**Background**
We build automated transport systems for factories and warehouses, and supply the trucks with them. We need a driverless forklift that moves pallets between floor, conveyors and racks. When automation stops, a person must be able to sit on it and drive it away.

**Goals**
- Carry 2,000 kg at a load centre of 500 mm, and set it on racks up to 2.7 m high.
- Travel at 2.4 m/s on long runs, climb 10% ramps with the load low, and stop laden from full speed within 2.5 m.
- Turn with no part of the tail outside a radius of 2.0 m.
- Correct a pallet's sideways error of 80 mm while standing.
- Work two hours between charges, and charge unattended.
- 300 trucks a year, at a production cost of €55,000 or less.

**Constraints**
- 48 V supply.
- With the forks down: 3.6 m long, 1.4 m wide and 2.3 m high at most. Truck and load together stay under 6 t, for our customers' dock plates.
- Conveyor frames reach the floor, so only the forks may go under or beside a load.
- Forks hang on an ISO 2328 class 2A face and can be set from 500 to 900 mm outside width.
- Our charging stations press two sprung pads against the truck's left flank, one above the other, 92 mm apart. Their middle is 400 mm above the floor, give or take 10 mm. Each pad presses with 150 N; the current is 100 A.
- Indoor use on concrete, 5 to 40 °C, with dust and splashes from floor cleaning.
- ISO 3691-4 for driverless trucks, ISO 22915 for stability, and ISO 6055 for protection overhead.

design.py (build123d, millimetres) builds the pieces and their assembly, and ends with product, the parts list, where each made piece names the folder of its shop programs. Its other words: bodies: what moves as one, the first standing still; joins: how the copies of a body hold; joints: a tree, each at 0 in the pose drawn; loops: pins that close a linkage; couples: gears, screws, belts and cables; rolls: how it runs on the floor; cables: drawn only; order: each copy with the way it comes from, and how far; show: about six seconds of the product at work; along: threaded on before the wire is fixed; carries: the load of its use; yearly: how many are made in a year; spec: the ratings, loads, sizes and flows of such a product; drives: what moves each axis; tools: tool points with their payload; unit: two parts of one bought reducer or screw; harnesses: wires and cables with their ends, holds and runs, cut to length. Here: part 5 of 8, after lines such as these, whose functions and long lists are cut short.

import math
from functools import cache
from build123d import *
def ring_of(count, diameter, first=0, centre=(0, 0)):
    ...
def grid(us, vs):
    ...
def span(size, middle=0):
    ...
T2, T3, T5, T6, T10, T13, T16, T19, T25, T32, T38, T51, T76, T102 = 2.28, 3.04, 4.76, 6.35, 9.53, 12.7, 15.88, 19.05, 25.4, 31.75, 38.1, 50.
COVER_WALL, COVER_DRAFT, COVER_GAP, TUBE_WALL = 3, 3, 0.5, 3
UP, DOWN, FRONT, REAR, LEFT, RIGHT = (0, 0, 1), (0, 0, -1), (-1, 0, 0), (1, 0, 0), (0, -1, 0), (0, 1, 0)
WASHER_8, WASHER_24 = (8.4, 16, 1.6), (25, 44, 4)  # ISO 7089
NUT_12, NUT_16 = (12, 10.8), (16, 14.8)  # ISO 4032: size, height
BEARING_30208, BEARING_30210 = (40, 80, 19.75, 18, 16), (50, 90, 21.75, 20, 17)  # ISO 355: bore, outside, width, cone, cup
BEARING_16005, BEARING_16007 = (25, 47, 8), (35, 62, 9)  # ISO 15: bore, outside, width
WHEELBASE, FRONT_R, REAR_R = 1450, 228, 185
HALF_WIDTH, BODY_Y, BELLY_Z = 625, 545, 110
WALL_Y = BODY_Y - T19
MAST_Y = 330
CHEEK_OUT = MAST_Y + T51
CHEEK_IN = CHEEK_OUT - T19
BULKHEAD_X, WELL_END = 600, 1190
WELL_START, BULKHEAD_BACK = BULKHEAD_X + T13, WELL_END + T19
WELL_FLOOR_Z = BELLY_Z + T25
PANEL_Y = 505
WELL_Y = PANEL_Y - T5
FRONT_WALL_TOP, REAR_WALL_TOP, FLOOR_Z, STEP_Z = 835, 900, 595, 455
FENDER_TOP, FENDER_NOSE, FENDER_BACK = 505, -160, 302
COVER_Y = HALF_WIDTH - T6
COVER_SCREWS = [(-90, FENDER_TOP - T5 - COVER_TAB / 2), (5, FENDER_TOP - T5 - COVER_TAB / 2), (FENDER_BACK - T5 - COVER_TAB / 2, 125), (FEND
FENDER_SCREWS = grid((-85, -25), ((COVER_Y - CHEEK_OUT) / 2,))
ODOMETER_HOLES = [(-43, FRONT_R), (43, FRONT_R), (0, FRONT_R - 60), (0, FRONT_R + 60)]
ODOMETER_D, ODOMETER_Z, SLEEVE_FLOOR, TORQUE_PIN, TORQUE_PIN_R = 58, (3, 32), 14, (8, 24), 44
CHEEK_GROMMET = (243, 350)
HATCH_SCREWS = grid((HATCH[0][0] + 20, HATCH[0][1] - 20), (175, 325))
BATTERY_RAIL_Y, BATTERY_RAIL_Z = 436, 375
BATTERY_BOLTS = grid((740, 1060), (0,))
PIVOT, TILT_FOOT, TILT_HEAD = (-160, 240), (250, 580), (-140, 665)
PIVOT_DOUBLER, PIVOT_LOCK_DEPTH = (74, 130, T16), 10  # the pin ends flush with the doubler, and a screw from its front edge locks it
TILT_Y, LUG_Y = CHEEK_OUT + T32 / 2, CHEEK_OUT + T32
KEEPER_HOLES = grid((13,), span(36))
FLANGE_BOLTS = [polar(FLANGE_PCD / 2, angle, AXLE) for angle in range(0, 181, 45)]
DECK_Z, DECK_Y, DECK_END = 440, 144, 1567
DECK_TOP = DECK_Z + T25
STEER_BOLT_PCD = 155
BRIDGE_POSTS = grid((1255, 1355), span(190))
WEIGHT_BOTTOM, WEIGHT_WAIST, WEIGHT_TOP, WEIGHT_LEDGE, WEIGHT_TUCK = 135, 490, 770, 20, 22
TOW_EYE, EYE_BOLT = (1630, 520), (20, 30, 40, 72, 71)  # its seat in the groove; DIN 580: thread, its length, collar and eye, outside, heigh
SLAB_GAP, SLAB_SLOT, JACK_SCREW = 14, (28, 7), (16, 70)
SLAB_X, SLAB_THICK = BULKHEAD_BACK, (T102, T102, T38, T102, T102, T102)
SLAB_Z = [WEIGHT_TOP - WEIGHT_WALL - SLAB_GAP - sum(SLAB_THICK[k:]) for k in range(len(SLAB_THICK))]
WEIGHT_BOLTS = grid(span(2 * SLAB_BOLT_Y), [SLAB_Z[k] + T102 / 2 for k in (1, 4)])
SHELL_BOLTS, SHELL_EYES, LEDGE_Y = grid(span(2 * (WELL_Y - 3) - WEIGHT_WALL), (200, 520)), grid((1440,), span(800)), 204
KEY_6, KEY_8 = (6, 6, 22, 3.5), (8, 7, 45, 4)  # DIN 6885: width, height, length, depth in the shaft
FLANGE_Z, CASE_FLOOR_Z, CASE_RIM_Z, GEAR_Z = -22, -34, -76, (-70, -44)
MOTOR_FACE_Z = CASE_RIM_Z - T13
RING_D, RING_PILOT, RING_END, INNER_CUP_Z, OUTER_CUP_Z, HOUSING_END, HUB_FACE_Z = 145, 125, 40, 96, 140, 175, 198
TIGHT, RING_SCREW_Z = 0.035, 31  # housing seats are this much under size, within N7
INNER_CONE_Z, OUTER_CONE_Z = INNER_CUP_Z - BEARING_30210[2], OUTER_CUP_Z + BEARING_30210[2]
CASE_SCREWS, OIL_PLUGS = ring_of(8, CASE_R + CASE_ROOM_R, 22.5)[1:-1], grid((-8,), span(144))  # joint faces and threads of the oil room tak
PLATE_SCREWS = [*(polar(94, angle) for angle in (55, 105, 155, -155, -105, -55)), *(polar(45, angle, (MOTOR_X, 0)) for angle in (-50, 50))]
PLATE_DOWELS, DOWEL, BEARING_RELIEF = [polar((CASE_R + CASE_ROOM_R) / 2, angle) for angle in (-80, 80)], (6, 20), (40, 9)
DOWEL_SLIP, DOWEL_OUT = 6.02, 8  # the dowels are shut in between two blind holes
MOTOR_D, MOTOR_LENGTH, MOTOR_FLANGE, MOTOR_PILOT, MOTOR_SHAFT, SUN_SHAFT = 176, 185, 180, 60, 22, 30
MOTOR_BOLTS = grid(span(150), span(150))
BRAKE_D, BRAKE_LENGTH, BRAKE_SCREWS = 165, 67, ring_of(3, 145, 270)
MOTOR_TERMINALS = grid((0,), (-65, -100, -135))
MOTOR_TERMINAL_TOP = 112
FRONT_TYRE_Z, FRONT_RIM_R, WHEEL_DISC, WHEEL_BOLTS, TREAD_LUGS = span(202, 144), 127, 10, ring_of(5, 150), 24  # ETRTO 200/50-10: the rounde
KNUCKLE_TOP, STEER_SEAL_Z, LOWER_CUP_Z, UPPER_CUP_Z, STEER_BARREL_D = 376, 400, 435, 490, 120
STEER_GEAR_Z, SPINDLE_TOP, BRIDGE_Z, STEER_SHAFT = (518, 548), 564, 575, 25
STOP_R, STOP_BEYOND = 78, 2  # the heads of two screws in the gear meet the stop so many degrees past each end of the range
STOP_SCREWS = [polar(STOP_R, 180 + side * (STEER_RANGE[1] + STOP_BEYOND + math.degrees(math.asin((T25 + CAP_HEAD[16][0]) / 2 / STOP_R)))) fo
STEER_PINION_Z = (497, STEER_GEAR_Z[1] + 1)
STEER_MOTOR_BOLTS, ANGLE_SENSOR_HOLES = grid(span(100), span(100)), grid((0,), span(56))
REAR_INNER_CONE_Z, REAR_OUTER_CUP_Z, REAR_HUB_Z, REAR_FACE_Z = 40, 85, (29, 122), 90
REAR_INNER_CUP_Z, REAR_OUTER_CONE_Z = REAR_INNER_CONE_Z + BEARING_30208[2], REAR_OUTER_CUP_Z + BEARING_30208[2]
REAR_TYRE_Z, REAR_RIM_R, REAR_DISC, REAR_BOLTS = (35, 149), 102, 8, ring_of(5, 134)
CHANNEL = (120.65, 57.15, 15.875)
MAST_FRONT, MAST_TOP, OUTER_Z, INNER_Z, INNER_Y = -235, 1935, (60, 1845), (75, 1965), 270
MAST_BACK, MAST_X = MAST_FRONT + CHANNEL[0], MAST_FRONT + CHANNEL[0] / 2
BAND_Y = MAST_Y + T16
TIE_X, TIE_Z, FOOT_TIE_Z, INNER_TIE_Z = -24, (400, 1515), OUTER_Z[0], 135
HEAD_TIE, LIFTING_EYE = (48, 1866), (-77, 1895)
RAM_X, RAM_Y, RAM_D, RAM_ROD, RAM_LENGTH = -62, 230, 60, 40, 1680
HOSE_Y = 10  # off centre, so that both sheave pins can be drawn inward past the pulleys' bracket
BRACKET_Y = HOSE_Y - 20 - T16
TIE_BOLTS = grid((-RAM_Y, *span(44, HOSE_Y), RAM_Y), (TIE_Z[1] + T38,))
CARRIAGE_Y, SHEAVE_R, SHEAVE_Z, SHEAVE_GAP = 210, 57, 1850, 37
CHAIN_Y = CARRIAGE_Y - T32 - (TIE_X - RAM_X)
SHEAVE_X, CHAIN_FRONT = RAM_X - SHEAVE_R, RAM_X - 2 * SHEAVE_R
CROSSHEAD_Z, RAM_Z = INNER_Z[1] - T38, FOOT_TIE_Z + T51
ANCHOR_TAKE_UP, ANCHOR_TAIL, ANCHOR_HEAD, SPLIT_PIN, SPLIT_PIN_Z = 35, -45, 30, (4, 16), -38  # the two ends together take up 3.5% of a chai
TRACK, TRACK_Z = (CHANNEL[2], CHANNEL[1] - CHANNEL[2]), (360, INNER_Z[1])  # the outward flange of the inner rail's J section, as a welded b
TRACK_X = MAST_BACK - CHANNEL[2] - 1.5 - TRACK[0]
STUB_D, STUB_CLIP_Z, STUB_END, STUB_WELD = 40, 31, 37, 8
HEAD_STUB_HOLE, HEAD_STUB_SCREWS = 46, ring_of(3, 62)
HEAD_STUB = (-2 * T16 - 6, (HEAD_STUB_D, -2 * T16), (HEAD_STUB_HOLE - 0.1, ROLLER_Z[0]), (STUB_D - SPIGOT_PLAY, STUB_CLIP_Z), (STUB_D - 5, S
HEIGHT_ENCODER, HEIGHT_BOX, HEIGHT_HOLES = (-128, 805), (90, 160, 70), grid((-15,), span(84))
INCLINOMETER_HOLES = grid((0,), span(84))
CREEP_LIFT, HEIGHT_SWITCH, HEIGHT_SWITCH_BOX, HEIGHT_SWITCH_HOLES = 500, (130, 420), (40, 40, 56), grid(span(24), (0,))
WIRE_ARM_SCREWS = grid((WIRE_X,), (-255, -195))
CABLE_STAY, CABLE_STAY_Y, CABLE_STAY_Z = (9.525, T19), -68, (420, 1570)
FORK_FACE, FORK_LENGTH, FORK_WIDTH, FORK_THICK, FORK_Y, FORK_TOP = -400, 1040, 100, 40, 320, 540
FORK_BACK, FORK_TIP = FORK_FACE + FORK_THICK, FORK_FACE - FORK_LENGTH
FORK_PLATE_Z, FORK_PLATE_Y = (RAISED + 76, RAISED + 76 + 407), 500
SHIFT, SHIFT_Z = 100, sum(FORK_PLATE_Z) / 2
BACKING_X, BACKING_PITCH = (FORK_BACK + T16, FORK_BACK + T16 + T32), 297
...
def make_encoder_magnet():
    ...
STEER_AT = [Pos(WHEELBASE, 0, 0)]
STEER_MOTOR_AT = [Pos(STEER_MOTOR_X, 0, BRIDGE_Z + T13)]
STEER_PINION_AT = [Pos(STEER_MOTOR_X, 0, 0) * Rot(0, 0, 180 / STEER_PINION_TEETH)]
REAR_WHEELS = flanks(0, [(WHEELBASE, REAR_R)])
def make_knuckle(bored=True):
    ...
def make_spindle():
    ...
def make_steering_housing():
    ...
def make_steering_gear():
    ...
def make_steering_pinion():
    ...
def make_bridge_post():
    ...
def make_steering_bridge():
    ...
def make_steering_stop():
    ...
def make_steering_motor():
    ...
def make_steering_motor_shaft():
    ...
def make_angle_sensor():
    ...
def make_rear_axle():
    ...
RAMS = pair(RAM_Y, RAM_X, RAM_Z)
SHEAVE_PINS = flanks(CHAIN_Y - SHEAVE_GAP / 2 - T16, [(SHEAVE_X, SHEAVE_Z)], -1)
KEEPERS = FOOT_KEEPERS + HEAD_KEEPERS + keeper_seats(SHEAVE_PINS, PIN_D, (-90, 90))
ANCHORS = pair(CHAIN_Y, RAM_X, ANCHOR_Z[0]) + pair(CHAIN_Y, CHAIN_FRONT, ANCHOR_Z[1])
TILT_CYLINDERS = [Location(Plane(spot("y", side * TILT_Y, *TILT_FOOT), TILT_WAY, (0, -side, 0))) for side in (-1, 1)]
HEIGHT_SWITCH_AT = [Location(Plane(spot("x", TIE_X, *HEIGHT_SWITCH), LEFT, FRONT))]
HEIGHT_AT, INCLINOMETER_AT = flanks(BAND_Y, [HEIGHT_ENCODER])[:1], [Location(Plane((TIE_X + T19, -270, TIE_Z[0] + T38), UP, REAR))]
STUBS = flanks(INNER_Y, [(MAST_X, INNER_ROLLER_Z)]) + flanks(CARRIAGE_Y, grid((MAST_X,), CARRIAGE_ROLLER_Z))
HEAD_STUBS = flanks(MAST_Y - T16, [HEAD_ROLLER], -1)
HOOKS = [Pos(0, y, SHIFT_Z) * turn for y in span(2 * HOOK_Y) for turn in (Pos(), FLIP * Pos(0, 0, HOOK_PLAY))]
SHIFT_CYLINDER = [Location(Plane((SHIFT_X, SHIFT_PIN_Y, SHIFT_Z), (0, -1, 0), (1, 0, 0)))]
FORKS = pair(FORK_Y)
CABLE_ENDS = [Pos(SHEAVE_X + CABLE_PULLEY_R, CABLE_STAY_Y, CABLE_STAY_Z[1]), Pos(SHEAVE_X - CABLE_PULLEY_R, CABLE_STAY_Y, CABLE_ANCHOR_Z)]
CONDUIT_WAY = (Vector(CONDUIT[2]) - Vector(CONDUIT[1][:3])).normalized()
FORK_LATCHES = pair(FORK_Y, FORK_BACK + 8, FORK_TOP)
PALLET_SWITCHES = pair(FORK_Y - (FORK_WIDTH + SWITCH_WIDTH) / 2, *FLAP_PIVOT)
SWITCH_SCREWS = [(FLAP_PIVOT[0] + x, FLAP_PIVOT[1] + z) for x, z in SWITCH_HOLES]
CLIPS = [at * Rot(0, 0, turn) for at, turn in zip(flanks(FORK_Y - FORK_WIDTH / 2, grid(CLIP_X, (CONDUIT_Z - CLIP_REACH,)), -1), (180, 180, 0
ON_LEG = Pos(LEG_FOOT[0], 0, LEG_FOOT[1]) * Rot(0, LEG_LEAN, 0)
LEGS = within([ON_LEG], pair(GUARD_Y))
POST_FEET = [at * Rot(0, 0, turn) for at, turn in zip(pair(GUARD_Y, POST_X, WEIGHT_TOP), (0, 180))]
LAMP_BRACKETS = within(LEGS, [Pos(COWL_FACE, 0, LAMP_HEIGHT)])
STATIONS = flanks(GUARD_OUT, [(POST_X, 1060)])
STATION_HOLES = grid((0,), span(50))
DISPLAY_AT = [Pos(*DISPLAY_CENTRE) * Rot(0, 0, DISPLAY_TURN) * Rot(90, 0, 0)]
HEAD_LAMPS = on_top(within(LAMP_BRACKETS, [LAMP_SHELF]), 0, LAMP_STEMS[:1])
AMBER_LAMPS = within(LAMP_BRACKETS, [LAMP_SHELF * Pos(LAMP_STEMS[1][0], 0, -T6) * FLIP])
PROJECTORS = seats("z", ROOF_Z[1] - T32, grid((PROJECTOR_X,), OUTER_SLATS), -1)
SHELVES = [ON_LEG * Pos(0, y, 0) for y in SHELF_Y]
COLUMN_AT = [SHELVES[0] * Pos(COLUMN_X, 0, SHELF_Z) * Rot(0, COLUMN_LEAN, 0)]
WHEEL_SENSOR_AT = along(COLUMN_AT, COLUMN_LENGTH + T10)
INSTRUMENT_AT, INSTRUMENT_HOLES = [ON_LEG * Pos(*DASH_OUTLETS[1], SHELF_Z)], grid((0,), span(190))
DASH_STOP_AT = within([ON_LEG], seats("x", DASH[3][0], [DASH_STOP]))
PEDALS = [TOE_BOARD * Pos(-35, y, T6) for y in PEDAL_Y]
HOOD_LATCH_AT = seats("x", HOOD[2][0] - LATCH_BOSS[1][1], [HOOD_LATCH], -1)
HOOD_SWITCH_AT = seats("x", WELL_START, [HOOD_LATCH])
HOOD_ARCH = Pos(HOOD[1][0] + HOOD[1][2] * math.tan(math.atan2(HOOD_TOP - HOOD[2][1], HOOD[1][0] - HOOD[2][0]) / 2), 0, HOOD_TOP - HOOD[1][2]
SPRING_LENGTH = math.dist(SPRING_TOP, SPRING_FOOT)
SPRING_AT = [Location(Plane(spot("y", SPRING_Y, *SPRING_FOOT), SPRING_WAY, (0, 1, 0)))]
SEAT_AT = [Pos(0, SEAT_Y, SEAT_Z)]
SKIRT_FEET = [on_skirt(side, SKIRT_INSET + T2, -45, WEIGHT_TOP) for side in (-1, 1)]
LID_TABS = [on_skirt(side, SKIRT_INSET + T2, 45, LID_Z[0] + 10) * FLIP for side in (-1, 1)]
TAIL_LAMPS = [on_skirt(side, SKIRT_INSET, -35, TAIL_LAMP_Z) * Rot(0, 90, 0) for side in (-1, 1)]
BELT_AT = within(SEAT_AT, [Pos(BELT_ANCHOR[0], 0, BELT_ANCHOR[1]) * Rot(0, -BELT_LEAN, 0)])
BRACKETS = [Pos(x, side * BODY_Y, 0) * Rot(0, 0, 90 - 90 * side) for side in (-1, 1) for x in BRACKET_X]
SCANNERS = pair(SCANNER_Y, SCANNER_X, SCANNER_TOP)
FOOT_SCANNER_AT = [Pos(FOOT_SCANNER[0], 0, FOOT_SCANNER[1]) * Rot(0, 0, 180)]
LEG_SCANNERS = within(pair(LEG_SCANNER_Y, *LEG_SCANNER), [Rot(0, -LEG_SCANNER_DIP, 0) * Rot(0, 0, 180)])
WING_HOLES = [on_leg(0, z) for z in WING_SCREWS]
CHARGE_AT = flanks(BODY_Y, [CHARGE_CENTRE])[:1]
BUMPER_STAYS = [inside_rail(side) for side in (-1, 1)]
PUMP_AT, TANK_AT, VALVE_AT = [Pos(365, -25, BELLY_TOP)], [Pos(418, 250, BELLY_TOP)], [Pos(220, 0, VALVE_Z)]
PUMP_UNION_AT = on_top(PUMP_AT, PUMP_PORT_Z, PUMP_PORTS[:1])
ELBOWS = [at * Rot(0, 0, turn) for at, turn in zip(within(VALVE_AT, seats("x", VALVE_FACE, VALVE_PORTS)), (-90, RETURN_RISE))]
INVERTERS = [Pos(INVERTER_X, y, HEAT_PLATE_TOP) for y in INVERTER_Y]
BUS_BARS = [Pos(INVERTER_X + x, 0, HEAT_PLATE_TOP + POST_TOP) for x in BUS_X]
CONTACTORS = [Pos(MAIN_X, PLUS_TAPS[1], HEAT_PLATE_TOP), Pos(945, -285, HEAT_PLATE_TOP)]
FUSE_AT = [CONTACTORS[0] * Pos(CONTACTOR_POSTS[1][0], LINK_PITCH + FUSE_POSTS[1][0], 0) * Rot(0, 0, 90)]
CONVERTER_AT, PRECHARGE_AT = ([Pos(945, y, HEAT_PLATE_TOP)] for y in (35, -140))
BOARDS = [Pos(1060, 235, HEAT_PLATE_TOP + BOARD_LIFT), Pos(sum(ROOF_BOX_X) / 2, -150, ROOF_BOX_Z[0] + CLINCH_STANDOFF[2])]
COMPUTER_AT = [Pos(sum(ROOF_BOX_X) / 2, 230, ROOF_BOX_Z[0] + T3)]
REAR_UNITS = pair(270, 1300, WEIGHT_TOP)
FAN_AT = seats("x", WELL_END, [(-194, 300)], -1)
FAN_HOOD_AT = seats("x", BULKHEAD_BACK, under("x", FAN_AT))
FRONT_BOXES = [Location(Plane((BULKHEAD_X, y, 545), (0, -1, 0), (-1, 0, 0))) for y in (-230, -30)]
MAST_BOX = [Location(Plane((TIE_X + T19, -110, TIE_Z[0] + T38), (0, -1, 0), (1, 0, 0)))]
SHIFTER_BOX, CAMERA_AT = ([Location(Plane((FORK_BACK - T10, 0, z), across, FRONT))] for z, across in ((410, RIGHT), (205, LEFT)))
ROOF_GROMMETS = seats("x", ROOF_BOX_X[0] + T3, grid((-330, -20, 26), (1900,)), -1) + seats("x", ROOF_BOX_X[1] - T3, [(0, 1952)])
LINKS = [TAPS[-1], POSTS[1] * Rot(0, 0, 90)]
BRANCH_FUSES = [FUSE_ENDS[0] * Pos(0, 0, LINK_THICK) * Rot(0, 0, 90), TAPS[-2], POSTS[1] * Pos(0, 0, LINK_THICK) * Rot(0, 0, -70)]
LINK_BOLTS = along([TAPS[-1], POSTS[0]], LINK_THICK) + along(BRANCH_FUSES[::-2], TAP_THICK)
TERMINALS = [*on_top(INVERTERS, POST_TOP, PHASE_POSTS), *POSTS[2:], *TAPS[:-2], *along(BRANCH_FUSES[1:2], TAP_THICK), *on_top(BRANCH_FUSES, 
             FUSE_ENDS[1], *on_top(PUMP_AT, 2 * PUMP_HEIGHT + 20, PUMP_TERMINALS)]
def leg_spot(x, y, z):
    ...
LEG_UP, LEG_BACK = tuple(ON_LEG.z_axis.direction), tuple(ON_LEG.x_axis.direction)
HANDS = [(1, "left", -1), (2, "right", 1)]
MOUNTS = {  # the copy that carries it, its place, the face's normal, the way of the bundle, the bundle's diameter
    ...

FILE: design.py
    **{name: mount for k, side, s in HANDS for name, mount in {
        f"{side} deck": ("Rear bulkhead-1", (BULKHEAD_BACK, s * 165, 838), REAR, (0, s, 0), 21),
        f"{side} tail": ("Counterweight-1", (1430, s * 300, WEIGHT_TOP), UP, REAR, 5),
        f"{side} scanner": (f"{side.title()} side plate-1", (1275, s * BODY_Y, 275), (0, s, 0), REAR, 6),
        f"{side} flank": (f"{side.title()} side plate-1", (1195, s * BODY_Y, 205), (0, s, 0), DOWN, 8),
        f"{side} cover": (f"Wheel cover-{k}", (252, s * COVER_Y, 295), (0, -s, 0), (0.3, 0, 0.95), 6),
        f"{side} cowl": ("Cowl-1", leg_spot(COWL_FACE, s * 290, -35), LEG_BACK, LEG_UP, 7),
        **{f"{side} leg {i}": (f"Guard bow-{k}", leg_spot(LEG[0] / 2, s * GUARD_Y, z), LEG_BACK, LEG_UP, 7) for i, z in enumerate((160, 400, 620), 1)},
        f"{side} roof": ("Roof beam-1", (1140, s * 230, ROOF_Z[1] - T51), DOWN, (0, s, 0), 15),
        f"{side} rail rear": (f"Guard bow-{k}", (940, s * GUARD_Y, GUARD_TOP - LEG[0]), DOWN, FRONT, 13),
        f"{side} rail front": (f"Guard bow-{k}", (620, s * GUARD_Y, GUARD_TOP - LEG[0]), DOWN, FRONT, 11),
    }.items()},
}


@cache
def make_tie_mount():
    with BuildPart() as mount:
        block(span(19), span(19), (0, 1.5), 2)
        block(span(10), span(8), (0, MOUNT_HIGH))
        block(span(5.4), span(8), (1.5, 3.5), mode=CUT)
    return mount.part


# ================================================================ where the copies stand; the left side comes first

PLACES = {
    "Cheek": both(CHEEK_IN, T19),
    "Pivot doubler": both(CHEEK_OUT, PIVOT_DOUBLER[2]),
    "Left side plate": both(WALL_Y, T19)[:1],
    "Right side plate": both(WALL_Y, T19)[1:],
    "Hatch": both(WALL_Y, T19)[1:],
    "Hatch screw": seats("y", BODY_Y, HATCH_SCREWS),
    "Hatch bar": [Pos(x, WALL_Y - T13 / 2, 0) * Rot(0, 0, turn) for (x, _), turn in zip(HATCH_SCREWS[::2], (0, 180))],
    "Front bulkhead": [Pos(BULKHEAD_X, 0, 0)],
    "Rear bulkhead": [Pos(WELL_END, 0, 0)],
    "Well floor": [Pos(0, 0, BELLY_Z)],
    "Belly plate": [Pos(0, 0, BELLY_Z)],
    "Cross beam": [Pos()],
    "Valve shelf": [Pos(0, 0, VALVE_Z - T13)],
    "Battery rail": pair(BATTERY_RAIL_Y, z=BATTERY_RAIL_Z),
    "Fender": both(CHEEK_OUT, COVER_Y - CHEEK_OUT),
    "Blanking screw": on_top(both(CHEEK_OUT, COVER_Y - CHEEK_OUT), FENDER_TOP, FENDER_SCREWS) + seats("x", BACKREST_X[0] - T5, [BACKREST_SCREW], -1),
    "Cover tab": flanks(COVER_Y - T10, COVER_SCREWS),
    "Wheel cover": both(COVER_Y, T6),
    "Cover screw": flanks(HALF_WIDTH, COVER_SCREWS),
    "Step": both(CHEEK_OUT, WALL_Y - CHEEK_OUT, z=STEP_Z),
    "Step skirt": both(WALL_Y - T5, T5),
    "Tilt spacer": flanks(CHEEK_OUT, [TILT_FOOT]) + within(flanks(CHEEK_OUT, [TILT_HEAD]), [Rot(0, 0, 180)]),
    "Tilt lug": flanks(LUG_Y, [TILT_FOOT]) + within(flanks(LUG_Y, [TILT_HEAD]), [Rot(0, 0, 180)]),
    "Steering deck": [Pos(0, 0, DECK_Z)],
    "Deck gusset": both(DECK_Y - T16 - 4, T16),
    "Counterweight": [Pos()],
    "Weight washer": seats("x", WELL_END, WEIGHT_BOLTS, -1),
    "Weight bolt": seats("x", WELL_END - WASHER_24[2], WEIGHT_BOLTS, -1),
    "Shell bolt": seats("x", WELL_END, SHELL_BOLTS, -1),
    "Jack screw": seats("z", SLAB_Z[-1] + SLAB_THICK[-1] + JACK_SCREW[1], SHELL_EYES),
    "Tow eye": seats("x", TOW_EYE[0], [(0, TOW_EYE[1])]),
    "Weight ledge": pair(LEDGE_Y, BULKHEAD_BACK, SLAB_Z[2]),
    "Lower slab": slab_places(0, 1),
    "Middle slab": slab_places(2),
    "Upper slab": slab_places(3, 4, 5),
    "Hub housing": DRIVES,
    "Flange bolt": flanks(CHEEK_OUT, FLANGE_BOLTS),
    "Hub shaft": DRIVES,
    "Hub bearing cup": within(DRIVES, [Pos(0, 0, INNER_CUP_Z) * FLIP, Pos(0, 0, OUTER_CUP_Z)]),
    "Hub bearing cone": within(DRIVES, [Pos(0, 0, INNER_CUP_Z) * FLIP, Pos(0, 0, OUTER_CUP_Z)]),
    "Hub seal": along(DRIVES, HOUSING_END - 10),
    "Hub nut": along(DRIVES, INNER_CONE_Z, True),
    "Planetary ring": DRIVES,
    "Ring screw": within(DRIVES, [at for axis in "xy" for way in (-1, 1) for at in seats(axis, way * (RING_D / 2 + 10), [(0, RING_SCREW_Z)], way)]),
    "Planetary carrier": DRIVES,
    "Planetary sun": DRIVES,
    "Input bearing outer ring": along(DRIVES, CASE_FLOOR_Z),
    "Input bearing inner ring": along(DRIVES, CASE_FLOOR_Z),
    "Plate bearing outer ring": along(DRIVES, CASE_RIM_Z, True),
    "Plate bearing inner ring": along(DRIVES, CASE_RIM_Z, True),
    "Sun circlip": along(DRIVES, GEAR_Z[0], True),
    "Gear wheel": DRIVES,
    "Drive pinion": ROTORS,
    "Gear case": DRIVES,
    "Case screw": on_top(DRIVES, 0, CASE_SCREWS),
    "Oil plug": [at for at in PLUG_SEATS if at.position.Z < FRONT_R],
    "Breather": [at for at in PLUG_SEATS if at.position.Z > FRONT_R],
    "Motor plate": DRIVES,
    "Plate dowel": on_top(DRIVES, CASE_RIM_Z - DOWEL_OUT, PLATE_DOWELS),
    "Plate screw": within(DRIVES, seats("z", MOTOR_FACE_Z, PLATE_SCREWS, -1)),
    "Drive motor": MOTORS,
    "Motor screw": within(MOTORS, seats("z", -14, MOTOR_BOLTS, -1)),
    "Drive rotor": ROTORS,
    "Pinion key": along(ROTORS, sum(GEAR_Z) / 2),
    "Pinion circlip": along(ROTORS, GEAR_Z[1] + 1),
    "Brake": BRAKES,
    "Brake screw": within(MOTORS, seats("z", -MOTOR_LENGTH - BRAKE_LENGTH, BRAKE_SCREWS, -1)),
    "Brake disc": along(ROTORS, MOTOR_FACE_Z - MOTOR_LENGTH),
    "Front rim": DRIVES,
    "Wheel bolt": on_top(DRIVES, HUB_FACE_Z + WHEEL_DISC, WHEEL_BOLTS),
    "Front tyre": DRIVES,
    "Odometer": ODOMETERS,
    "Odometer sleeve": ODOMETERS,
    "Lock screw": along(ODOMETERS, SLEEVE_FLOOR) + within(PIVOT_PINS, seats("x", -PIVOT_DOUBLER[0] / 2, [(0, -PIVOT_DOUBLER[2] / 2)], -1)),
    "Torque plate": both(COVER_Y - T6, T6),
    "Torque pin": flanks(COVER_Y, [(0, FRONT_R - TORQUE_PIN_R)], -1),
    "Odometer screw": flanks(HALF_WIDTH, ODOMETER_HOLES),
    "Encoder magnet": along(STEER_AT, SPINDLE_TOP),
    "Knuckle": REAR_WHEELS[:1],
    "Spindle": STEER_AT,
    "Spindle bearing cup": along(STEER_AT, LOWER_CUP_Z, True) + along(STEER_AT, UPPER_CUP_Z),
    "Spindle bearing cone": along(STEER_AT, LOWER_CUP_Z, True) + along(STEER_AT, UPPER_CUP_Z),
    "Spindle seal": along(STEER_AT, STEER_SEAL_Z + 10, True),
    "Spindle nut": along(STEER_AT, STEER_GEAR_Z[1]),
    "Steering housing": STEER_AT,
    "Housing screw": on_top(STEER_AT, DECK_TOP, ring_of(6, STEER_BOLT_PCD, 30)),
    "Steering gear": STEER_AT,
    "Stop screw": on_top(STEER_AT, STEER_GEAR_Z[1], STOP_SCREWS),
    "Steering pinion": STEER_PINION_AT,
    "Bridge post": seats("z", DECK_TOP, BRIDGE_POSTS),
    "Steering bridge": [Pos(0, 0, BRIDGE_Z)],
    "Bridge nut": seats("z", DECK_Z, BRIDGE_POSTS, -1) + seats("z", BRIDGE_Z + T13, BRIDGE_POSTS),
    "Steering stop": [Pos(WHEELBASE - STOP_R + 3, 0, BRIDGE_Z)],
    "Steering motor": STEER_MOTOR_AT,
    "Steering motor screw": on_top(STEER_MOTOR_AT, 12, STEER_MOTOR_BOLTS),
    "Steering motor shaft": STEER_PINION_AT,
    "Steering key": along(STEER_PINION_AT, sum(STEER_PINION_Z) / 2),
    "Steering circlip": along(STEER_PINION_AT, STEER_PINION_Z[0], True),
    "Angle sensor": along(STEER_AT, BRIDGE_Z + T13),
    "Angle sensor screw": on_top(STEER_AT, BRIDGE_Z + T13 + 6, ANGLE_SENSOR_HOLES),
    "Rear axle": REAR_WHEELS[:1],
    "Rear bearing cup": within(REAR_WHEELS, [Pos(0, 0, REAR_INNER_CUP_Z) * FLIP, Pos(0, 0, REAR_OUTER_CUP_Z)]),
    "Rear bearing cone": within(REAR_WHEELS, [Pos(0, 0, REAR_INNER_CUP_Z) * FLIP, Pos(0, 0, REAR_OUTER_CUP_Z)]),
    "Rear seal": along(REAR_WHEELS, REAR_HUB_Z[0] + 8, True),
    "Rear nut": along(REAR_WHEELS, REAR_OUTER_CONE_Z),
    "Seal sleeve": REAR_WHEELS,
    "Rear hub": REAR_WHEELS,
    "Grease cap": along(REAR_WHEELS, REAR_HUB_Z[1]),
    "Rear rim": REAR_WHEELS,
    "Rear wheel bolt": on_top(REAR_WHEELS, REAR_FACE_Z + REAR_DISC, REAR_BOLTS),
    "Rear tyre": REAR_WHEELS,
    "Outer channel": [Pos(MAST_X, -MAST_Y, OUTER_Z[0]), Pos(MAST_X, MAST_Y, OUTER_Z[0]) * Rot(0, 0, 180)],
    "Head plate": both(MAST_Y, T16),
    "Head pad": both(MAST_Y - T16, T16),
    "Head tie": [Pos(HEAD_TIE[0], 0, HEAD_TIE[1])],
    "Tie band": [Pos(0, y, z) for y in (-BAND_Y, MAST_Y) for z in TIE_Z],
    "Lower tie": [Pos(TIE_X, 0, 0)],
    "Upper tie": [Pos(TIE_X, 0, TIE_Z[1])],
    "Tie washer": seats("x", TIE_X + T19, TIE_BOLTS),
    "Tie bolt": seats("x", TIE_X + T19 + WASHER_8[2], TIE_BOLTS),
    "Foot tie": [Pos(0, 0, FOOT_TIE_Z)],
    "Foot band": both(MAST_Y, T16),
    "Anchor lug": [at * Rot(0, 0, turn) for at, turn in zip(ANCHORS, (0, 0, -90, 90))],
    "Chain anchor": ANCHORS,
    "Anchor nut": within(ANCHORS, [Pos(0, 0, -k * NUT_16[1]) * FLIP for k in (0, 1)]),
    "Anchor lock nut": along(ANCHORS, T25),
    "Anchor split pin": within(ANCHORS, seats("x", -8, [(0, SPLIT_PIN_Z)], -1)),
    "Pivot boss": flanks(MAST_Y, [PIVOT]),
    "Pivot bush": flanks(MAST_Y + 1, [PIVOT]),
    "Pivot pin": PIVOT_PINS,
    "Clevis pin": FOOT_PINS + HEAD_PINS + SHEAVE_PINS,
    "Keeper": KEEPERS,
    "Keeper screw": on_top(KEEPERS, T5, KEEPER_HOLES),
    "Tilt block": flanks(MAST_Y, [TILT_HEAD]),
    "Mast pad": both(MAST_Y, T16),
    "Height encoder": HEIGHT_AT,
    "Height encoder screw": on_top(HEIGHT_AT, HEIGHT_BOX[2], HEIGHT_HOLES),
    "Inclinometer": INCLINOMETER_AT,
    "Inclinometer screw": on_top(INCLINOMETER_AT, 5, INCLINOMETER_HOLES),
    "Height switch": HEIGHT_SWITCH_AT,
    "Cable stay": [Pos(TIE_X, CABLE_STAY_Y, 0)],
    "Hose union": [Pos(TIE_X, HOSE_Y, TIE_Z[1] + T38)],
    "Lift barrel": RAMS,
    "Lift rod": RAMS,
    "Rod bolt": pair(RAM_Y, RAM_X, INNER_Z[1]),
    "Tilt barrel": TILT_CYLINDERS,
    "Tilt rod": TILT_CYLINDERS,
    "Inner channel": [Pos(MAST_X, -INNER_Y, INNER_Z[0]), Pos(MAST_X, INNER_Y, INNER_Z[0]) * Rot(0, 0, 180)],
    "Roller track": both(INNER_Y, TRACK[1], TRACK_X),
    "Carriage stop": pair(INNER_Y - CHANNEL[2] - T32 / 2, MAST_X, INNER_Z[1]),
    "Inner tie": [Pos(MAST_BACK, 0, INNER_TIE_Z)],
    "Height vane": [Pos(MAST_BACK + T13, 0, 0)],
    "Crosshead": [Pos(0, 0, CROSSHEAD_Z)],
    "Sheave cheek": [Pos(SHEAVE_X, y + offset, SHEAVE_Z) for y in span(2 * CHAIN_Y) for offset in (-SHEAVE_GAP / 2 - T16, SHEAVE_GAP / 2)],
    "Chain sheave": flanks(CHAIN_Y, [(SHEAVE_X, SHEAVE_Z)]),
    "Pulley bracket": [Pos(SHEAVE_X, BRACKET_Y, SHEAVE_Z)],
    "Hose pulley": seats("y", HOSE_Y, [(SHEAVE_X, SHEAVE_Z)]),
    "Pulley screw": seats("y", BRACKET_Y + T16, [(SHEAVE_X, SHEAVE_Z)]),
    "Cable pulley": seats("y", CABLE_STAY_Y, [(SHEAVE_X, CABLE_PULLEY_Z)]),
    "Cable pulley screw": seats("y", BRACKET_Y, [(SHEAVE_X, CABLE_PULLEY_Z)], -1),
    "Wire arm": [Pos(0, 0, INNER_Z[1])],
    "Wire arm screw": seats("z", INNER_Z[1] + T6, WIRE_ARM_SCREWS),
    "Roller stub": STUBS[:2],
    "Carriage stub": STUBS[2:],
    "Head stub": HEAD_STUBS,

    "Head stub screw": within(HEAD_STUBS, seats("z", HEAD_STUB[0], HEAD_STUB_SCREWS, -1)),
    "Roller circlip": along(STUBS, STUB_CLIP_Z + 0.05),
    "Mast roller": STUBS + HEAD_STUBS,
    "Thrust pad": STUBS + HEAD_STUBS,
    "Carriage plate": both(CARRIAGE_Y - T32, T32),
    "Carrier bar": [Pos(sum(CARRIER_X) / 2, 0, z) for z in span(CARRIER_PITCH, SHIFT_Z)],
    "Carrier stiffener": [Pos()],
    "Shift lug": [Pos(SHIFT_X + SHIFT_GAP / 2, SHIFT_PIN_Y, SHIFT_Z)],
    "Carrier end plate": both(CARRIER_Y, T13),
    "End plate bolt": flanks(CARRIER_Y + T13, END_PLATE_BOLTS),
    "Cable post": [Pos(CABLE_POST_X, CABLE_POST_Y, 0)],
    "Cable anchor": CABLE_ENDS[1:],
    "Cable lug": CABLE_ENDS[:1],
    "Cable end": CABLE_ENDS,
    "Shift barrel": SHIFT_CYLINDER,
    "Shift rod": SHIFT_CYLINDER,
    "Shift pin": [at for way in (-1, 1) for at in seats("x", SHIFT_X - way * (SHIFT_GAP / 2 + SHIFT_SINK), [(-way * SHIFT_PIN_Y, SHIFT_Z)], way)],
    "Fork plate": [Pos(FORK_BACK, 0, 0)],
    "Backing bar": [Pos(sum(BACKING_X) / 2, 0, z) for z in span(BACKING_PITCH, SHIFT_Z)],
    "Shifter hook": HOOKS,
    "Wear pad": HOOKS,
    "Pad screw": within(HOOKS, seats("x", PAD_X[1] + 20, [(0, PAD_Z[0] + 14)])),
    "Shift boss": seats("x", BACKING_X[0], [(-SHIFT_PIN_Y, SHIFT_Z)]),
    "Camera plate": [Pos(FORK_BACK - T10, 0, 0)],
    "Backrest post": both(FORK_PLATE_Y, T13),
    "Backrest bolt": flanks(FORK_PLATE_Y + T13, BACKREST_BOLTS),
    "Backrest beam": [Pos()],
    "Fork": FORKS,
    "Latch body": FORK_LATCHES,
    "Latch pin": FORK_LATCHES,
    "Tip sensor": pair(FORK_Y, FORK_TIP),
    "Tip screw": within(FORKS, seats("x", FORK_TIP - 7, TIP_SCREWS, -1)),
    "Pallet switch": PALLET_SWITCHES,
    "Pallet flap": within(PALLET_SWITCHES, [Rot(0, FLAP_SWING, 0)]),
    "Switch screw": [*flanks(FORK_Y - FORK_WIDTH / 2 - SWITCH_WIDTH, SWITCH_SCREWS, -1), *within(HEIGHT_SWITCH_AT, seats("z", -T19, HEIGHT_SWITCH_HOLES, -1)), *on_top(HOOD_SWITCH_AT, HOOD_SWITCH_BOX[2], HOOD_SWITCH_HOLES)],
    "Fork conduit": pair(CONDUIT_Y),
    "Conduit bush": [Location(Plane(at.position + Vector(CONDUIT[-1]), RIGHT, CONDUIT_WAY)) for at in pair(CONDUIT_Y)],
    "Conduit clip": CLIPS,
    "Clip screw": along(CLIPS, 2),
    "Foot strap": both(FOOT_Y[0], FOOT_Y[1] - FOOT_Y[0]),
    "Foot cheek": [Pos(0, y, 0) for y in (-FOOT_Y[1] - T6, -FOOT_Y[0], FOOT_Y[0] - T6, FOOT_Y[1])],
    "Foot nut plate": along(LEGS, -T13 - T5 - T13),
    "Guard bow": pair(GUARD_Y),
    "Leg foot": along(LEGS, -T13),
    "Leg bolt": on_top(LEGS, 0, LEG_FOOT_HOLES),
    "Rear post": pair(GUARD_Y),
    "Post foot": POST_FEET,
    "Post bolt": on_top(POST_FEET, T13, POST_FOOT_HOLES),
    "Roof side": both(ROOF_Y, T6),
    "Corner plate": both(GUARD_OUT, T10),
    "Tube plug": seats("x", GUARD_END, grid(span(2 * GUARD_Y), (RAIL_Z,))),
    "Roof bar": [Pos(ROOF_BARS[0], 0, ROOF_Z[1])],
    "Crown bar": [Pos(x, 0, 0) for x in ROOF_BARS[1:]],
    "Roof beam": [Pos()],
    "Box hanger": pair(ROOF_BOX_SCREWS[-1][0], ROOF_BOX_X[0]),
    "Long slat": [Pos(0, y, ROOF_Z[1]) for y in OUTER_SLATS],
    "Short slat": [Pos(0, y, ROOF_Z[1]) for y in OUTER_SLATS],
    "Rising slat": [Pos(0, y, 0) for y in INNER_SLATS],
    "Crown slat": [Pos(x, y, 0) for x in ROOF_BARS[1:] for y in INNER_SLATS],
    "Grab handle": LEGS[:1],
    "Display hanger": DISPLAY_AT,
    "Display": DISPLAY_AT,
    "Display screw": within(DISPLAY_AT, seats("z", -T10, DISPLAY_HOLES, -1)),
    "Lamp bracket": LAMP_BRACKETS,
    "Lamp screw": within(LAMP_BRACKETS, seats("x", -T6, LAMP_HOLES, -1)),
    "Head lamp": HEAD_LAMPS,
    "Head lamp lens": HEAD_LAMPS,
    "Amber lamp": AMBER_LAMPS,
    "Line projector": PROJECTORS,
    "Green lamp": flanks(GUARD_OUT + T10, [GREEN_LAMP]),
    "Roof box": [Pos()],
    "Roof box bolt": seats("x", ROOF_BOX_X[0] + T3, ROOF_BOX_SCREWS),
    "Roof box end": both(ROOF_BOX_Y - T3, T3),
    "Lid tab": seats("z", ROOF_BOX_Z[1] - T10, ROOF_LID_SCREWS),
    "Roof box lid": [Pos(0, 0, ROOF_BOX_Z[1])],
    "Roof lid screw": seats("z", ROOF_BOX_Z[1] + T3, ROOF_LID_SCREWS),
    "Arm backing": [Pos(ROOF_BOX_X[1] - T3 - T10, 0, 0)],
    "Laser arm": [Pos()],
    "Laser arm screw": seats("x", ROOF_BOX_X[1] + T6, LASER_ARM_SCREWS),
    "Navigation laser": [Pos(LASER_X, 0, LASER_ARM_Z)],
    "Laser screw": seats("z", LASER_ARM_Z - T6, grid((LASER_X,), span(60)), -1),
    "Control station": STATIONS[:1],
    "Station screw": on_top(STATIONS, 6, STATION_HOLES),
    "Control stop button": on_top(STATIONS[:1], 66, [(0, 128)]),
    "Control button": on_top(STATIONS[:1], 66, grid((22,), (-25, 25, 72))),
    "Stop station": STATIONS[1:],
    "Stop button": along(STATIONS[1:], 66),
    "Cowl": [ON_LEG],
    "Cowl screw": within([ON_LEG], seats("x", COWL_FACE - T10, COWL_SCREWS + DASH_POSTS, -1)),
    "Dash": [ON_LEG],
    "Dash screw": within([ON_LEG], seats("x", DASH[1][0], DASH_POSTS)),
    "Dash stop body": DASH_STOP_AT,
    "Dash stop button": along(DASH_STOP_AT, 9),
    "Dash stop nut": along(DASH_STOP_AT, -COVER_WALL, True),
    "Dash post": within([ON_LEG], seats("x", COWL_FACE, DASH_POSTS)),
    "Column shelf": SHELVES[:1],
    "Shelf screw": within(SHELVES, seats("x", COWL_FACE - T10 - T6, SHELF_SCREWS, -1)),
    "Instrument shelf": SHELVES[1:],
    "Instrument": INSTRUMENT_AT,
    "Instrument screw": on_top(INSTRUMENT_AT, 6, INSTRUMENT_HOLES),
    "Column": COLUMN_AT,
    "Column flange": along(COLUMN_AT, COLUMN_LENGTH),
    "Wheel sensor": WHEEL_SENSOR_AT,
    "Wheel sensor screw": on_top(WHEEL_SENSOR_AT, 10, COLUMN_HOLES),
    "Wheel sensor shaft": WHEEL_SENSOR_AT,
    "Wheel nut": along(WHEEL_SENSOR_AT, WHEEL_SENSOR_HEIGHT + 26),
    "Steering wheel": along(WHEEL_SENSOR_AT, WHEEL_SENSOR_HEIGHT + 4),
    "Floor plate": [Pos()],
    "Floor screw": seats("z", FLOOR_Z + T6, grid(FLOOR_SCREW_X, span(CHEEK_IN + CHEEK_OUT))),
    "Floor mat": [Pos(0, 0, FLOOR_Z + T6)],
    "Pedal base": PEDALS,
    "Pedal screw": on_top(PEDALS, 6, PEDAL_HOLES),
    "Pedal": within(PEDALS, [Pos(PEDAL_PIVOT[0], 0, PEDAL_PIVOT[1]) * Rot(0, PEDAL_TRAVEL, 0)]),
    "Hood": [Pos()],
    "Hood rib": both(RIB_Y, T13),
    "Hood beam": [HOOD_ARCH * Rot(0, angle, 0) * Pos(0, 0, HOOD[1][2] - T3) for angle in HOOD_BEAM_ANGLES],
    "Hinge screw": flanks(RIB_Y - 1.6, [HOOD_HINGE]),
    "Hinge lug": both(RIB_Y - 1.6 - T16, T16),
    "Spring lug": [Pos(0, RIB_Y, 0)],
    "Gas spring rod": SPRING_AT,
    "Spring screw": seats("y", RIB_Y + T13, [SPRING_FOOT, SPRING_TOP]),
    "Gas spring tube": within(SPRING_AT, [Pos(SPRING_LENGTH, 0, 0)]),
    "Latch boss": seats("x", HOOD[2][0], [HOOD_LATCH], -1),
    "Hood latch body": HOOD_LATCH_AT,
    "Hood latch pin": HOOD_LATCH_AT,
    "Hood handle": [Pos()],
    "Hood switch": HOOD_SWITCH_AT,
    "Seat riser": [Pos(0, SEAT_Y + y - T19 / 2, 0) for _, y in SEAT_HOLES[:2]],
    "Seat frame": SEAT_AT,
    "Seat bolt": on_top(SEAT_AT, 7, SEAT_HOLES),
    "Seat cushion": SEAT_AT,
    "Seat back": SEAT_AT,
    "Lever armrest": SEAT_AT,
    "Folded armrest": SEAT_AT,
    "Belt retractor": BELT_AT,
    "Belt buckle": BELT_AT,
    "Well wall": both(WELL_Y, T5),
    "Well screw": flanks(PANEL_Y, WELL_SCREWS),
    "Right panel": [Pos()],
    "Left panel": [Pos()],
    "Panel screw": flanks(SIDE_PANEL_Y[1], PANEL_SCREWS),
    "Panel standoff": flanks(PANEL_Y, PANEL_SCREWS),
    "Rear deck": [Pos()],
    "Rear deck screw": seats("x", BULKHEAD_BACK + T3, REAR_DECK_SCREWS),
    "Rear skirt": [Pos()],
    "Skirt tab": SKIRT_FEET,
    "Skirt screw": on_top(SKIRT_FEET, T6, TAB_HOLES),
    "Rear lid tab": LID_TABS,
    "Rear lid standoff": seats("z", LID_Z[0] + 10, under("z", LID_TABS, TAB_HOLES)),
    "Rear lid": [Pos()],
    "Rear lid screw": seats("z", LID_Z[1], under("z", LID_TABS, TAB_HOLES)),
    "Tail lamp": TAIL_LAMPS,
    "Tail lamp nut": along(TAIL_LAMPS, -T2, True),
    "Side rail": pair(BUMPER_Y),
    "Rear rail": [Pos()],
    "Side edge": [Pos((BUMPER_X + BUMPER_JOINT) / 2, side * HALF_WIDTH, BUMPER_Z) * Rot(90 - 90 * side, 0, 0) for side in (-1, 1)],
    "Rear edge": [Pos(0, 0, BUMPER_Z)],
    "Rail insert": within(pair(BUMPER_Y, BUMPER_JOINT, BUMPER_TOP - TUBE_WALL), [Rot(0, 0, 180), Pos()]),
    "Bumper stay": BUMPER_STAYS,
    "Stay bolt": within(BUMPER_STAYS, seats("z", -T25, STAY_HOLES, -1)),
    "Splice plate": pair(BUMPER_Y, z=BUMPER_TOP),
    "Splice screw": on_top(pair(BUMPER_Y), BUMPER_TOP + T5, SPLICE_HOLES),
    "Bumper bracket": BRACKETS,
    "Bumper bolt": flanks(BODY_Y + T6, BUMPER_BOLTS),
    "Bracket rib": BRACKETS,
    "Scanner arm": both(BODY_Y, T6),
    "Scanner roof": SCANNERS,
    "Scanner hanger": [Pos()],
    "Scanner wing": both(GUARD_OUT, T5),
    "Scanner shelf": [at * Pos(0, 0, T6 / 2) * turn for at, turn in zip(LEG_SCANNERS, (Pos(), FLIP))],
    "Scanner screw": on_top(SCANNERS + FOOT_SCANNER_AT + LEG_SCANNERS, T6, SCANNER_HOLES) + flanks(GUARD_OUT + T5, WING_HOLES),
    "Scanner": SCANNERS + FOOT_SCANNER_AT + LEG_SCANNERS,
    "Scanner window": along(SCANNERS + FOOT_SCANNER_AT + LEG_SCANNERS, -62),
    "Side grommet": flanks(WALL_Y, [SIDE_GROMMET]) + flanks(CHEEK_IN, [CHEEK_GROMMET]),
    "Hood grommet": seats("z", HOOD_TOP - T3, [SEAT_LEAD]),
    "Roof grommet": ROOF_GROMMETS,
    "Charging block": CHARGE_AT,
    "Block screw": on_top(CHARGE_AT, CHARGE_BLOCK[2], CHARGE_SCREWS),
    "Charging contact": on_top(CHARGE_AT, CHARGE_BLOCK[2] - CONTACT_SINK, grid((0,), span(CONTACT_PITCH))),
    "Contact screw": on_top(CHARGE_AT, CHARGE_BLOCK[2] - CONTACT_SINK + CONTACT[2], FACE_SCREWS),
    "Contact sleeve": within(CHARGE_AT, seats("z", 0, CONTACT_SCREWS, -1)),
    "Contact bolt": within(CHARGE_AT, seats("z", -SLEEVE_FLANGE, CONTACT_SCREWS, -1)),
    "Docking sensor": flanks(BODY_Y, DOCK_SENSORS)[:2],
    "Pump motor": PUMP_AT,
    "Pump motor screw": on_top(PUMP_AT, 13, PUMP_FEET),
    "Gear pump": PUMP_AT,
    "Pump screw": within(PUMP_AT, seats("y", -27, PUMP_BOLTS)),
    "Oil tank": TANK_AT,
    "Tank strap": TANK_AT,
    "Strap screw": on_top(TANK_AT, STRAP_THICK, STRAP_HOLES),
    "Tank seal": on_top(TANK_AT, TANK[2] - TANK_WALL, TANK_MOUTH[1:]),
    "Tank filter": on_top(TANK_AT, TANK[2] + 3, TANK_MOUTH[1:]),
    "Valve block": VALVE_AT,
    "Valve screw": on_top(VALVE_AT, 58, VALVE_HOLES),
    "Pump union": PUMP_UNION_AT,
    "Valve elbow": ELBOWS,
    "Pressure pipe": [Pos()],
    "Heat plate": [Pos(0, 0, WELL_FLOOR_Z)],
    "Heat plate screw": seats("z", HEAT_PLATE_TOP, HEAT_PLATE_BOLTS),
    "Inverter": INVERTERS,
    "Unit screw": on_top(INVERTERS, 8, INVERTER_HOLES) + on_top(CONTACTORS + FUSE_AT + PRECHARGE_AT, 8, CONTACTOR_HOLES) + on_top(CONVERTER_AT, 8, MODULE_HOLES),
    "Terminal bolt": TERMINALS,
    "Motor terminal bolt": within(MOTORS, seats("y", MOTOR_TERMINAL_TOP, MOTOR_TERMINALS)),
    "Minus bus bar": BUS_BARS[:1],
    "Plus bus bar": BUS_BARS[1:],
    "Bus link": LINKS,
    "Bus bolt": on_top(INVERTERS, POST_TOP + BUS_THICK, BUS_POSTS) + LINK_BOLTS,
    "Contactor": CONTACTORS,
    "Precharge relay": PRECHARGE_AT,
    "Main fuse": FUSE_AT,
    "Converter fuse": BRANCH_FUSES[:1],
    "Steering fuse": BRANCH_FUSES[1:2],
    "Charging fuse": BRANCH_FUSES[2:],
    "Converter": CONVERTER_AT,
    "Safety controller": REAR_UNITS[:1],
    "Steering drive": REAR_UNITS[1:],
    "Rear unit screw": on_top(REAR_UNITS, 8, MODULE_HOLES),
    "Fan": FAN_AT,
    "Fan screw": on_top(FAN_AT, 25, FAN_HOLES),
    "Fan filter": FAN_HOOD_AT,
    "Filter screw": on_top(FAN_HOOD_AT, FAN_HOOD, FAN_HOLES),
    "Control board": BOARDS,
    "Board standoff": on_top(BOARDS[:1], -BOARD_LIFT, BOARD_HOLES),
    "Clinch standoff": on_top(BOARDS[1:], -CLINCH_STANDOFF[2], BOARD_HOLES),
    "Board screw": on_top(BOARDS, BOARD[2], BOARD_HOLES),
    "Navigation computer": COMPUTER_AT,
    "Computer screw": within(COMPUTER_AT, seats("z", -T3, COMPUTER_HOLES, -1)),
    "Computer nut": on_top(COMPUTER_AT, 3, COMPUTER_HOLES),
    "Junction box": FRONT_BOXES + MAST_BOX + SHIFTER_BOX,
    "Junction screw": on_top(FRONT_BOXES + MAST_BOX + SHIFTER_BOX, 22, JUNCTION_HOLES),
    "Pallet camera": CAMERA_AT,
    "Camera screw": on_top(CAMERA_AT, 4, CAMERA_HOLES),
    "Battery": [Pos(0, 0, BATTERY_Z)],
    "Battery screw": on_top(pair(BATTERY_RAIL_Y), BATTERY_Z + 10, BATTERY_BOLTS),
    "Tie mount": [Location(Plane(at, way, normal)) for _, at, normal, way, _ in MOUNTS.values()],
}

if __name__ == "__main__":
    assembly = Compound(children=[
        *[at * make_cheek() for at in PLACES["Cheek"]],  # Cheek
        *[at * make_pivot_doubler() for at in PLACES["Pivot doubler"]],  # Pivot doubler
        *[at * make_left_side_plate() for at in PLACES["Left side plate"]],  # Left side plate
        *[at * make_right_side_plate() for at in PLACES["Right side plate"]],  # Right side plate
        *[at * make_hatch() for at in PLACES["Hatch"]],  # Hatch
        *[at * make_button_screw(8, 30) for at in PLACES["Hatch screw"]],  # Hatch screw
        *[at * make_hatch_bar() for at in PLACES["Hatch bar"]],  # Hatch bar
        *[at * make_front_bulkhead() for at in PLACES["Front bulkhead"]],  # Front bulkhead
        *[at * make_rear_bulkhead() for at in PLACES["Rear bulkhead"]],  # Rear bulkhead
        *[at * make_well_floor() for at in PLACES["Well floor"]],  # Well floor
        *[at * make_belly_plate() for at in PLACES["Belly plate"]],  # Belly plate
        *[at * make_cross_beam() for at in PLACES["Cross beam"]],  # Cross beam
        *[at * make_valve_shelf() for at in PLACES["Valve shelf"]],  # Valve shelf
        *[at * make_battery_rail() for at in PLACES["Battery rail"]],  # Battery rail
        *[at * make_fender() for at in PLACES["Fender"]],  # Fender
        *[at * make_button_screw(6, 10) for at in PLACES["Blanking screw"]],  # Blanking screw
        *[at * make_cover_tab() for at in PLACES["Cover tab"]],  # Cover tab
        *[at * make_wheel_cover() for at in PLACES["Wheel cover"]],  # Wheel cover
        *[at * make_button_screw(6, 16) for at in PLACES["Cover screw"]],  # Cover screw
        *[at * make_step() for at in PLACES["Step"]],  # Step
        *[at * make_step_skirt() for at in PLACES["Step skirt"]],  # Step skirt
        *[at * make_tilt_spacer() for at in PLACES["Tilt spacer"]],  # Tilt spacer
        *[at * make_tilt_lug() for at in PLACES["Tilt lug"]],  # Tilt lug
        *[at * make_steering_deck() for at in PLACES["Steering deck"]],  # Steering deck
        *[at * make_deck_gusset() for at in PLACES["Deck gusset"]],  # Deck gusset
        *[at * make_counterweight() for at in PLACES["Counterweight"]],  # Counterweight
        *[at * make_ring(*WASHER_24, 0.1) for at in PLACES["Weight washer"]],  # Weight washer
        *[at * make_bolt(24, 60) for at in PLACES["Weight bolt"]],  # Weight bolt
        *[at * make_bolt(16, 50) for at in PLACES["Shell bolt"]],  # Shell bolt
        *[at * make_bolt(*JACK_SCREW) for at in PLACES["Jack screw"]],  # Jack screw
        *[at * make_eye_bolt(*EYE_BOLT) for at in PLACES["Tow eye"]],  # Tow eye
        *[at * make_weight_ledge() for at in PLACES["Weight ledge"]],  # Weight ledge
        *[at * make_lower_slab() for at in PLACES["Lower slab"]],  # Lower slab
        *[at * make_middle_slab() for at in PLACES["Middle slab"]],  # Middle slab
        *[at * make_upper_slab() for at in PLACES["Upper slab"]],  # Upper slab
        *[at * make_hub_housing() for at in PLACES["Hub housing"]],  # Hub housing
        *[at * make_bolt(16, 40) for at in PLACES["Flange bolt"]],  # Flange bolt
        *[at * make_hub_shaft() for at in PLACES["Hub shaft"]],  # Hub shaft
        *[at * make_bearing_cup(BEARING_30210) for at in PLACES["Hub bearing cup"]],  # Hub bearing cup
        *[at * make_bearing_cone(BEARING_30210) for at in PLACES["Hub bearing cone"]],  # Hub bearing cone
        *[at * make_shaft_seal(70, 90, 10) for at in PLACES["Hub seal"]],  # Hub seal
        *[at * make_lock_nut(45, 65, 10) for at in PLACES["Hub nut"]],  # Hub nut
        *[at * make_planetary_ring() for at in PLACES["Planetary ring"]],  # Planetary ring
        *[at * make_set_screw(10, 16) for at in PLACES["Ring screw"]],  # Ring screw
        *[at * make_planetary_carrier() for at in PLACES["Planetary carrier"]],  # Planetary carrier
        *[at * make_planetary_sun() for at in PLACES["Planetary sun"]],  # Planetary sun
        *[at * make_outer_ring(BEARING_16007) for at in PLACES["Input bearing outer ring"]],  # Input bearing outer ring

        *[at * make_inner_ring(BEARING_16007) for at in PLACES["Input bearing inner ring"]],  # Input bearing inner ring
        *[at * make_outer_ring(BEARING_16005) for at in PLACES["Plate bearing outer ring"]],  # Plate bearing outer ring
        *[at * make_inner_ring(BEARING_16005) for at in PLACES["Plate bearing inner ring"]],  # Plate bearing inner ring
        *[at * make_circlip(28.6, 37, 1.5) for at in PLACES["Sun circlip"]],  # Sun circlip
        *[at * make_gear_wheel() for at in PLACES["Gear wheel"]],  # Gear wheel
        *[at * make_drive_pinion() for at in PLACES["Drive pinion"]],  # Drive pinion
        *[at * make_gear_case() for at in PLACES["Gear case"]],  # Gear case
        *[at * make_countersunk_screw(8, 35) for at in PLACES["Case screw"]],  # Case screw
        *[at * make_bolt(10, 12) for at in PLACES["Oil plug"]],  # Oil plug
        *[at * make_breather() for at in PLACES["Breather"]],  # Breather
        *[at * make_motor_plate() for at in PLACES["Motor plate"]],  # Motor plate
        *[at * make_dowel(*DOWEL) for at in PLACES["Plate dowel"]],  # Plate dowel
        *[at * make_countersunk_screw(8, 25) for at in PLACES["Plate screw"]],  # Plate screw
        *[at * make_drive_motor() for at in PLACES["Drive motor"]],  # Drive motor
        *[at * make_cap_screw(10, 25) for at in PLACES["Motor screw"]],  # Motor screw
        *[at * make_drive_rotor() for at in PLACES["Drive rotor"]],  # Drive rotor
        *[at * make_key(MOTOR_SHAFT, KEY_6) for at in PLACES["Pinion key"]],  # Pinion key
        *[at * make_circlip(21, 28, 1.2) for at in PLACES["Pinion circlip"]],  # Pinion circlip
        *[at * make_brake() for at in PLACES["Brake"]],  # Brake
        *[at * make_bolt(8, 80) for at in PLACES["Brake screw"]],  # Brake screw
        *[at * make_brake_disc() for at in PLACES["Brake disc"]],  # Brake disc
        *[at * make_front_rim() for at in PLACES["Front rim"]],  # Front rim
        *[at * make_bolt(16, 30) for at in PLACES["Wheel bolt"]],  # Wheel bolt
        *[at * make_front_tyre() for at in PLACES["Front tyre"]],  # Front tyre
        *[at * make_odometer() for at in PLACES["Odometer"]],  # Odometer
        *[at * make_odometer_sleeve() for at in PLACES["Odometer sleeve"]],  # Odometer sleeve
        *[at * make_cap_screw(8, 25) for at in PLACES["Lock screw"]],  # Lock screw
        *[at * make_torque_plate() for at in PLACES["Torque plate"]],  # Torque plate
        *[at * make_dowel(*TORQUE_PIN) for at in PLACES["Torque pin"]],  # Torque pin
        *[at * make_button_screw(6, 12) for at in PLACES["Odometer screw"]],  # Odometer screw
        *[at * make_encoder_magnet() for at in PLACES["Encoder magnet"]],  # Encoder magnet
        *[at * make_knuckle() for at in PLACES["Knuckle"]],  # Knuckle
        *[at * make_spindle() for at in PLACES["Spindle"]],  # Spindle
        *[at * make_bearing_cup(BEARING_30210) for at in PLACES["Spindle bearing cup"]],  # Spindle bearing cup
        *[at * make_bearing_cone(BEARING_30210) for at in PLACES["Spindle bearing cone"]],  # Spindle bearing cone
        *[at * make_shaft_seal(70, 90, 10) for at in PLACES["Spindle seal"]],  # Spindle seal
        *[at * make_lock_nut(45, 65, 10) for at in PLACES["Spindle nut"]],  # Spindle nut
        *[at * make_steering_housing() for at in PLACES["Steering housing"]],  # Steering housing
        *[at * make_cap_screw(12, 45) for at in PLACES["Housing screw"]],  # Housing screw
        *[at * make_steering_gear() for at in PLACES["Steering gear"]],  # Steering gear
        *[at * make_cap_screw(16, 25) for at in PLACES["Stop screw"]],  # Stop screw
        *[at * make_steering_pinion() for at in PLACES["Steering pinion"]],  # Steering pinion
        *[at * make_bridge_post() for at in PLACES["Bridge post"]],  # Bridge post
        *[at * make_steering_bridge() for at in PLACES["Steering bridge"]],  # Steering bridge
        *[at * make_nut(*NUT_12) for at in PLACES["Bridge nut"]],  # Bridge nut
        *[at * make_steering_stop() for at in PLACES["Steering stop"]],  # Steering stop
        *[at * make_steering_motor() for at in PLACES["Steering motor"]],  # Steering motor
        *[at * make_cap_screw(8, 25) for at in PLACES["Steering motor screw"]],  # Steering motor screw
        *[at * make_steering_motor_shaft() for at in PLACES["Steering motor shaft"]],  # Steering motor shaft
        *[at * make_key(STEER_SHAFT, KEY_8) for at in PLACES["Steering key"]],  # Steering key
        *[at * make_circlip(23.9, 31, 1.2) for at in PLACES["Steering circlip"]],  # Steering circlip
        *[at * make_angle_sensor() for at in PLACES["Angle sensor"]],  # Angle sensor
        *[at * make_cap_screw(5, 16) for at in PLACES["Angle sensor screw"]],  # Angle sensor screw
        *[at * make_rear_axle() for at in PLACES["Rear axle"]],  # Rear axle
        *[at * make_bearing_cup(BEARING_30208) for at in PLACES["Rear bearing cup"]],  # Rear bearing cup
        *[at * make_bearing_cone(BEARING_30208) for at in PLACES["Rear bearing cone"]],  # Rear bearing cone
        *[at * make_shaft_seal(60, 80, 8) for at in PLACES["Rear seal"]],  # Rear seal
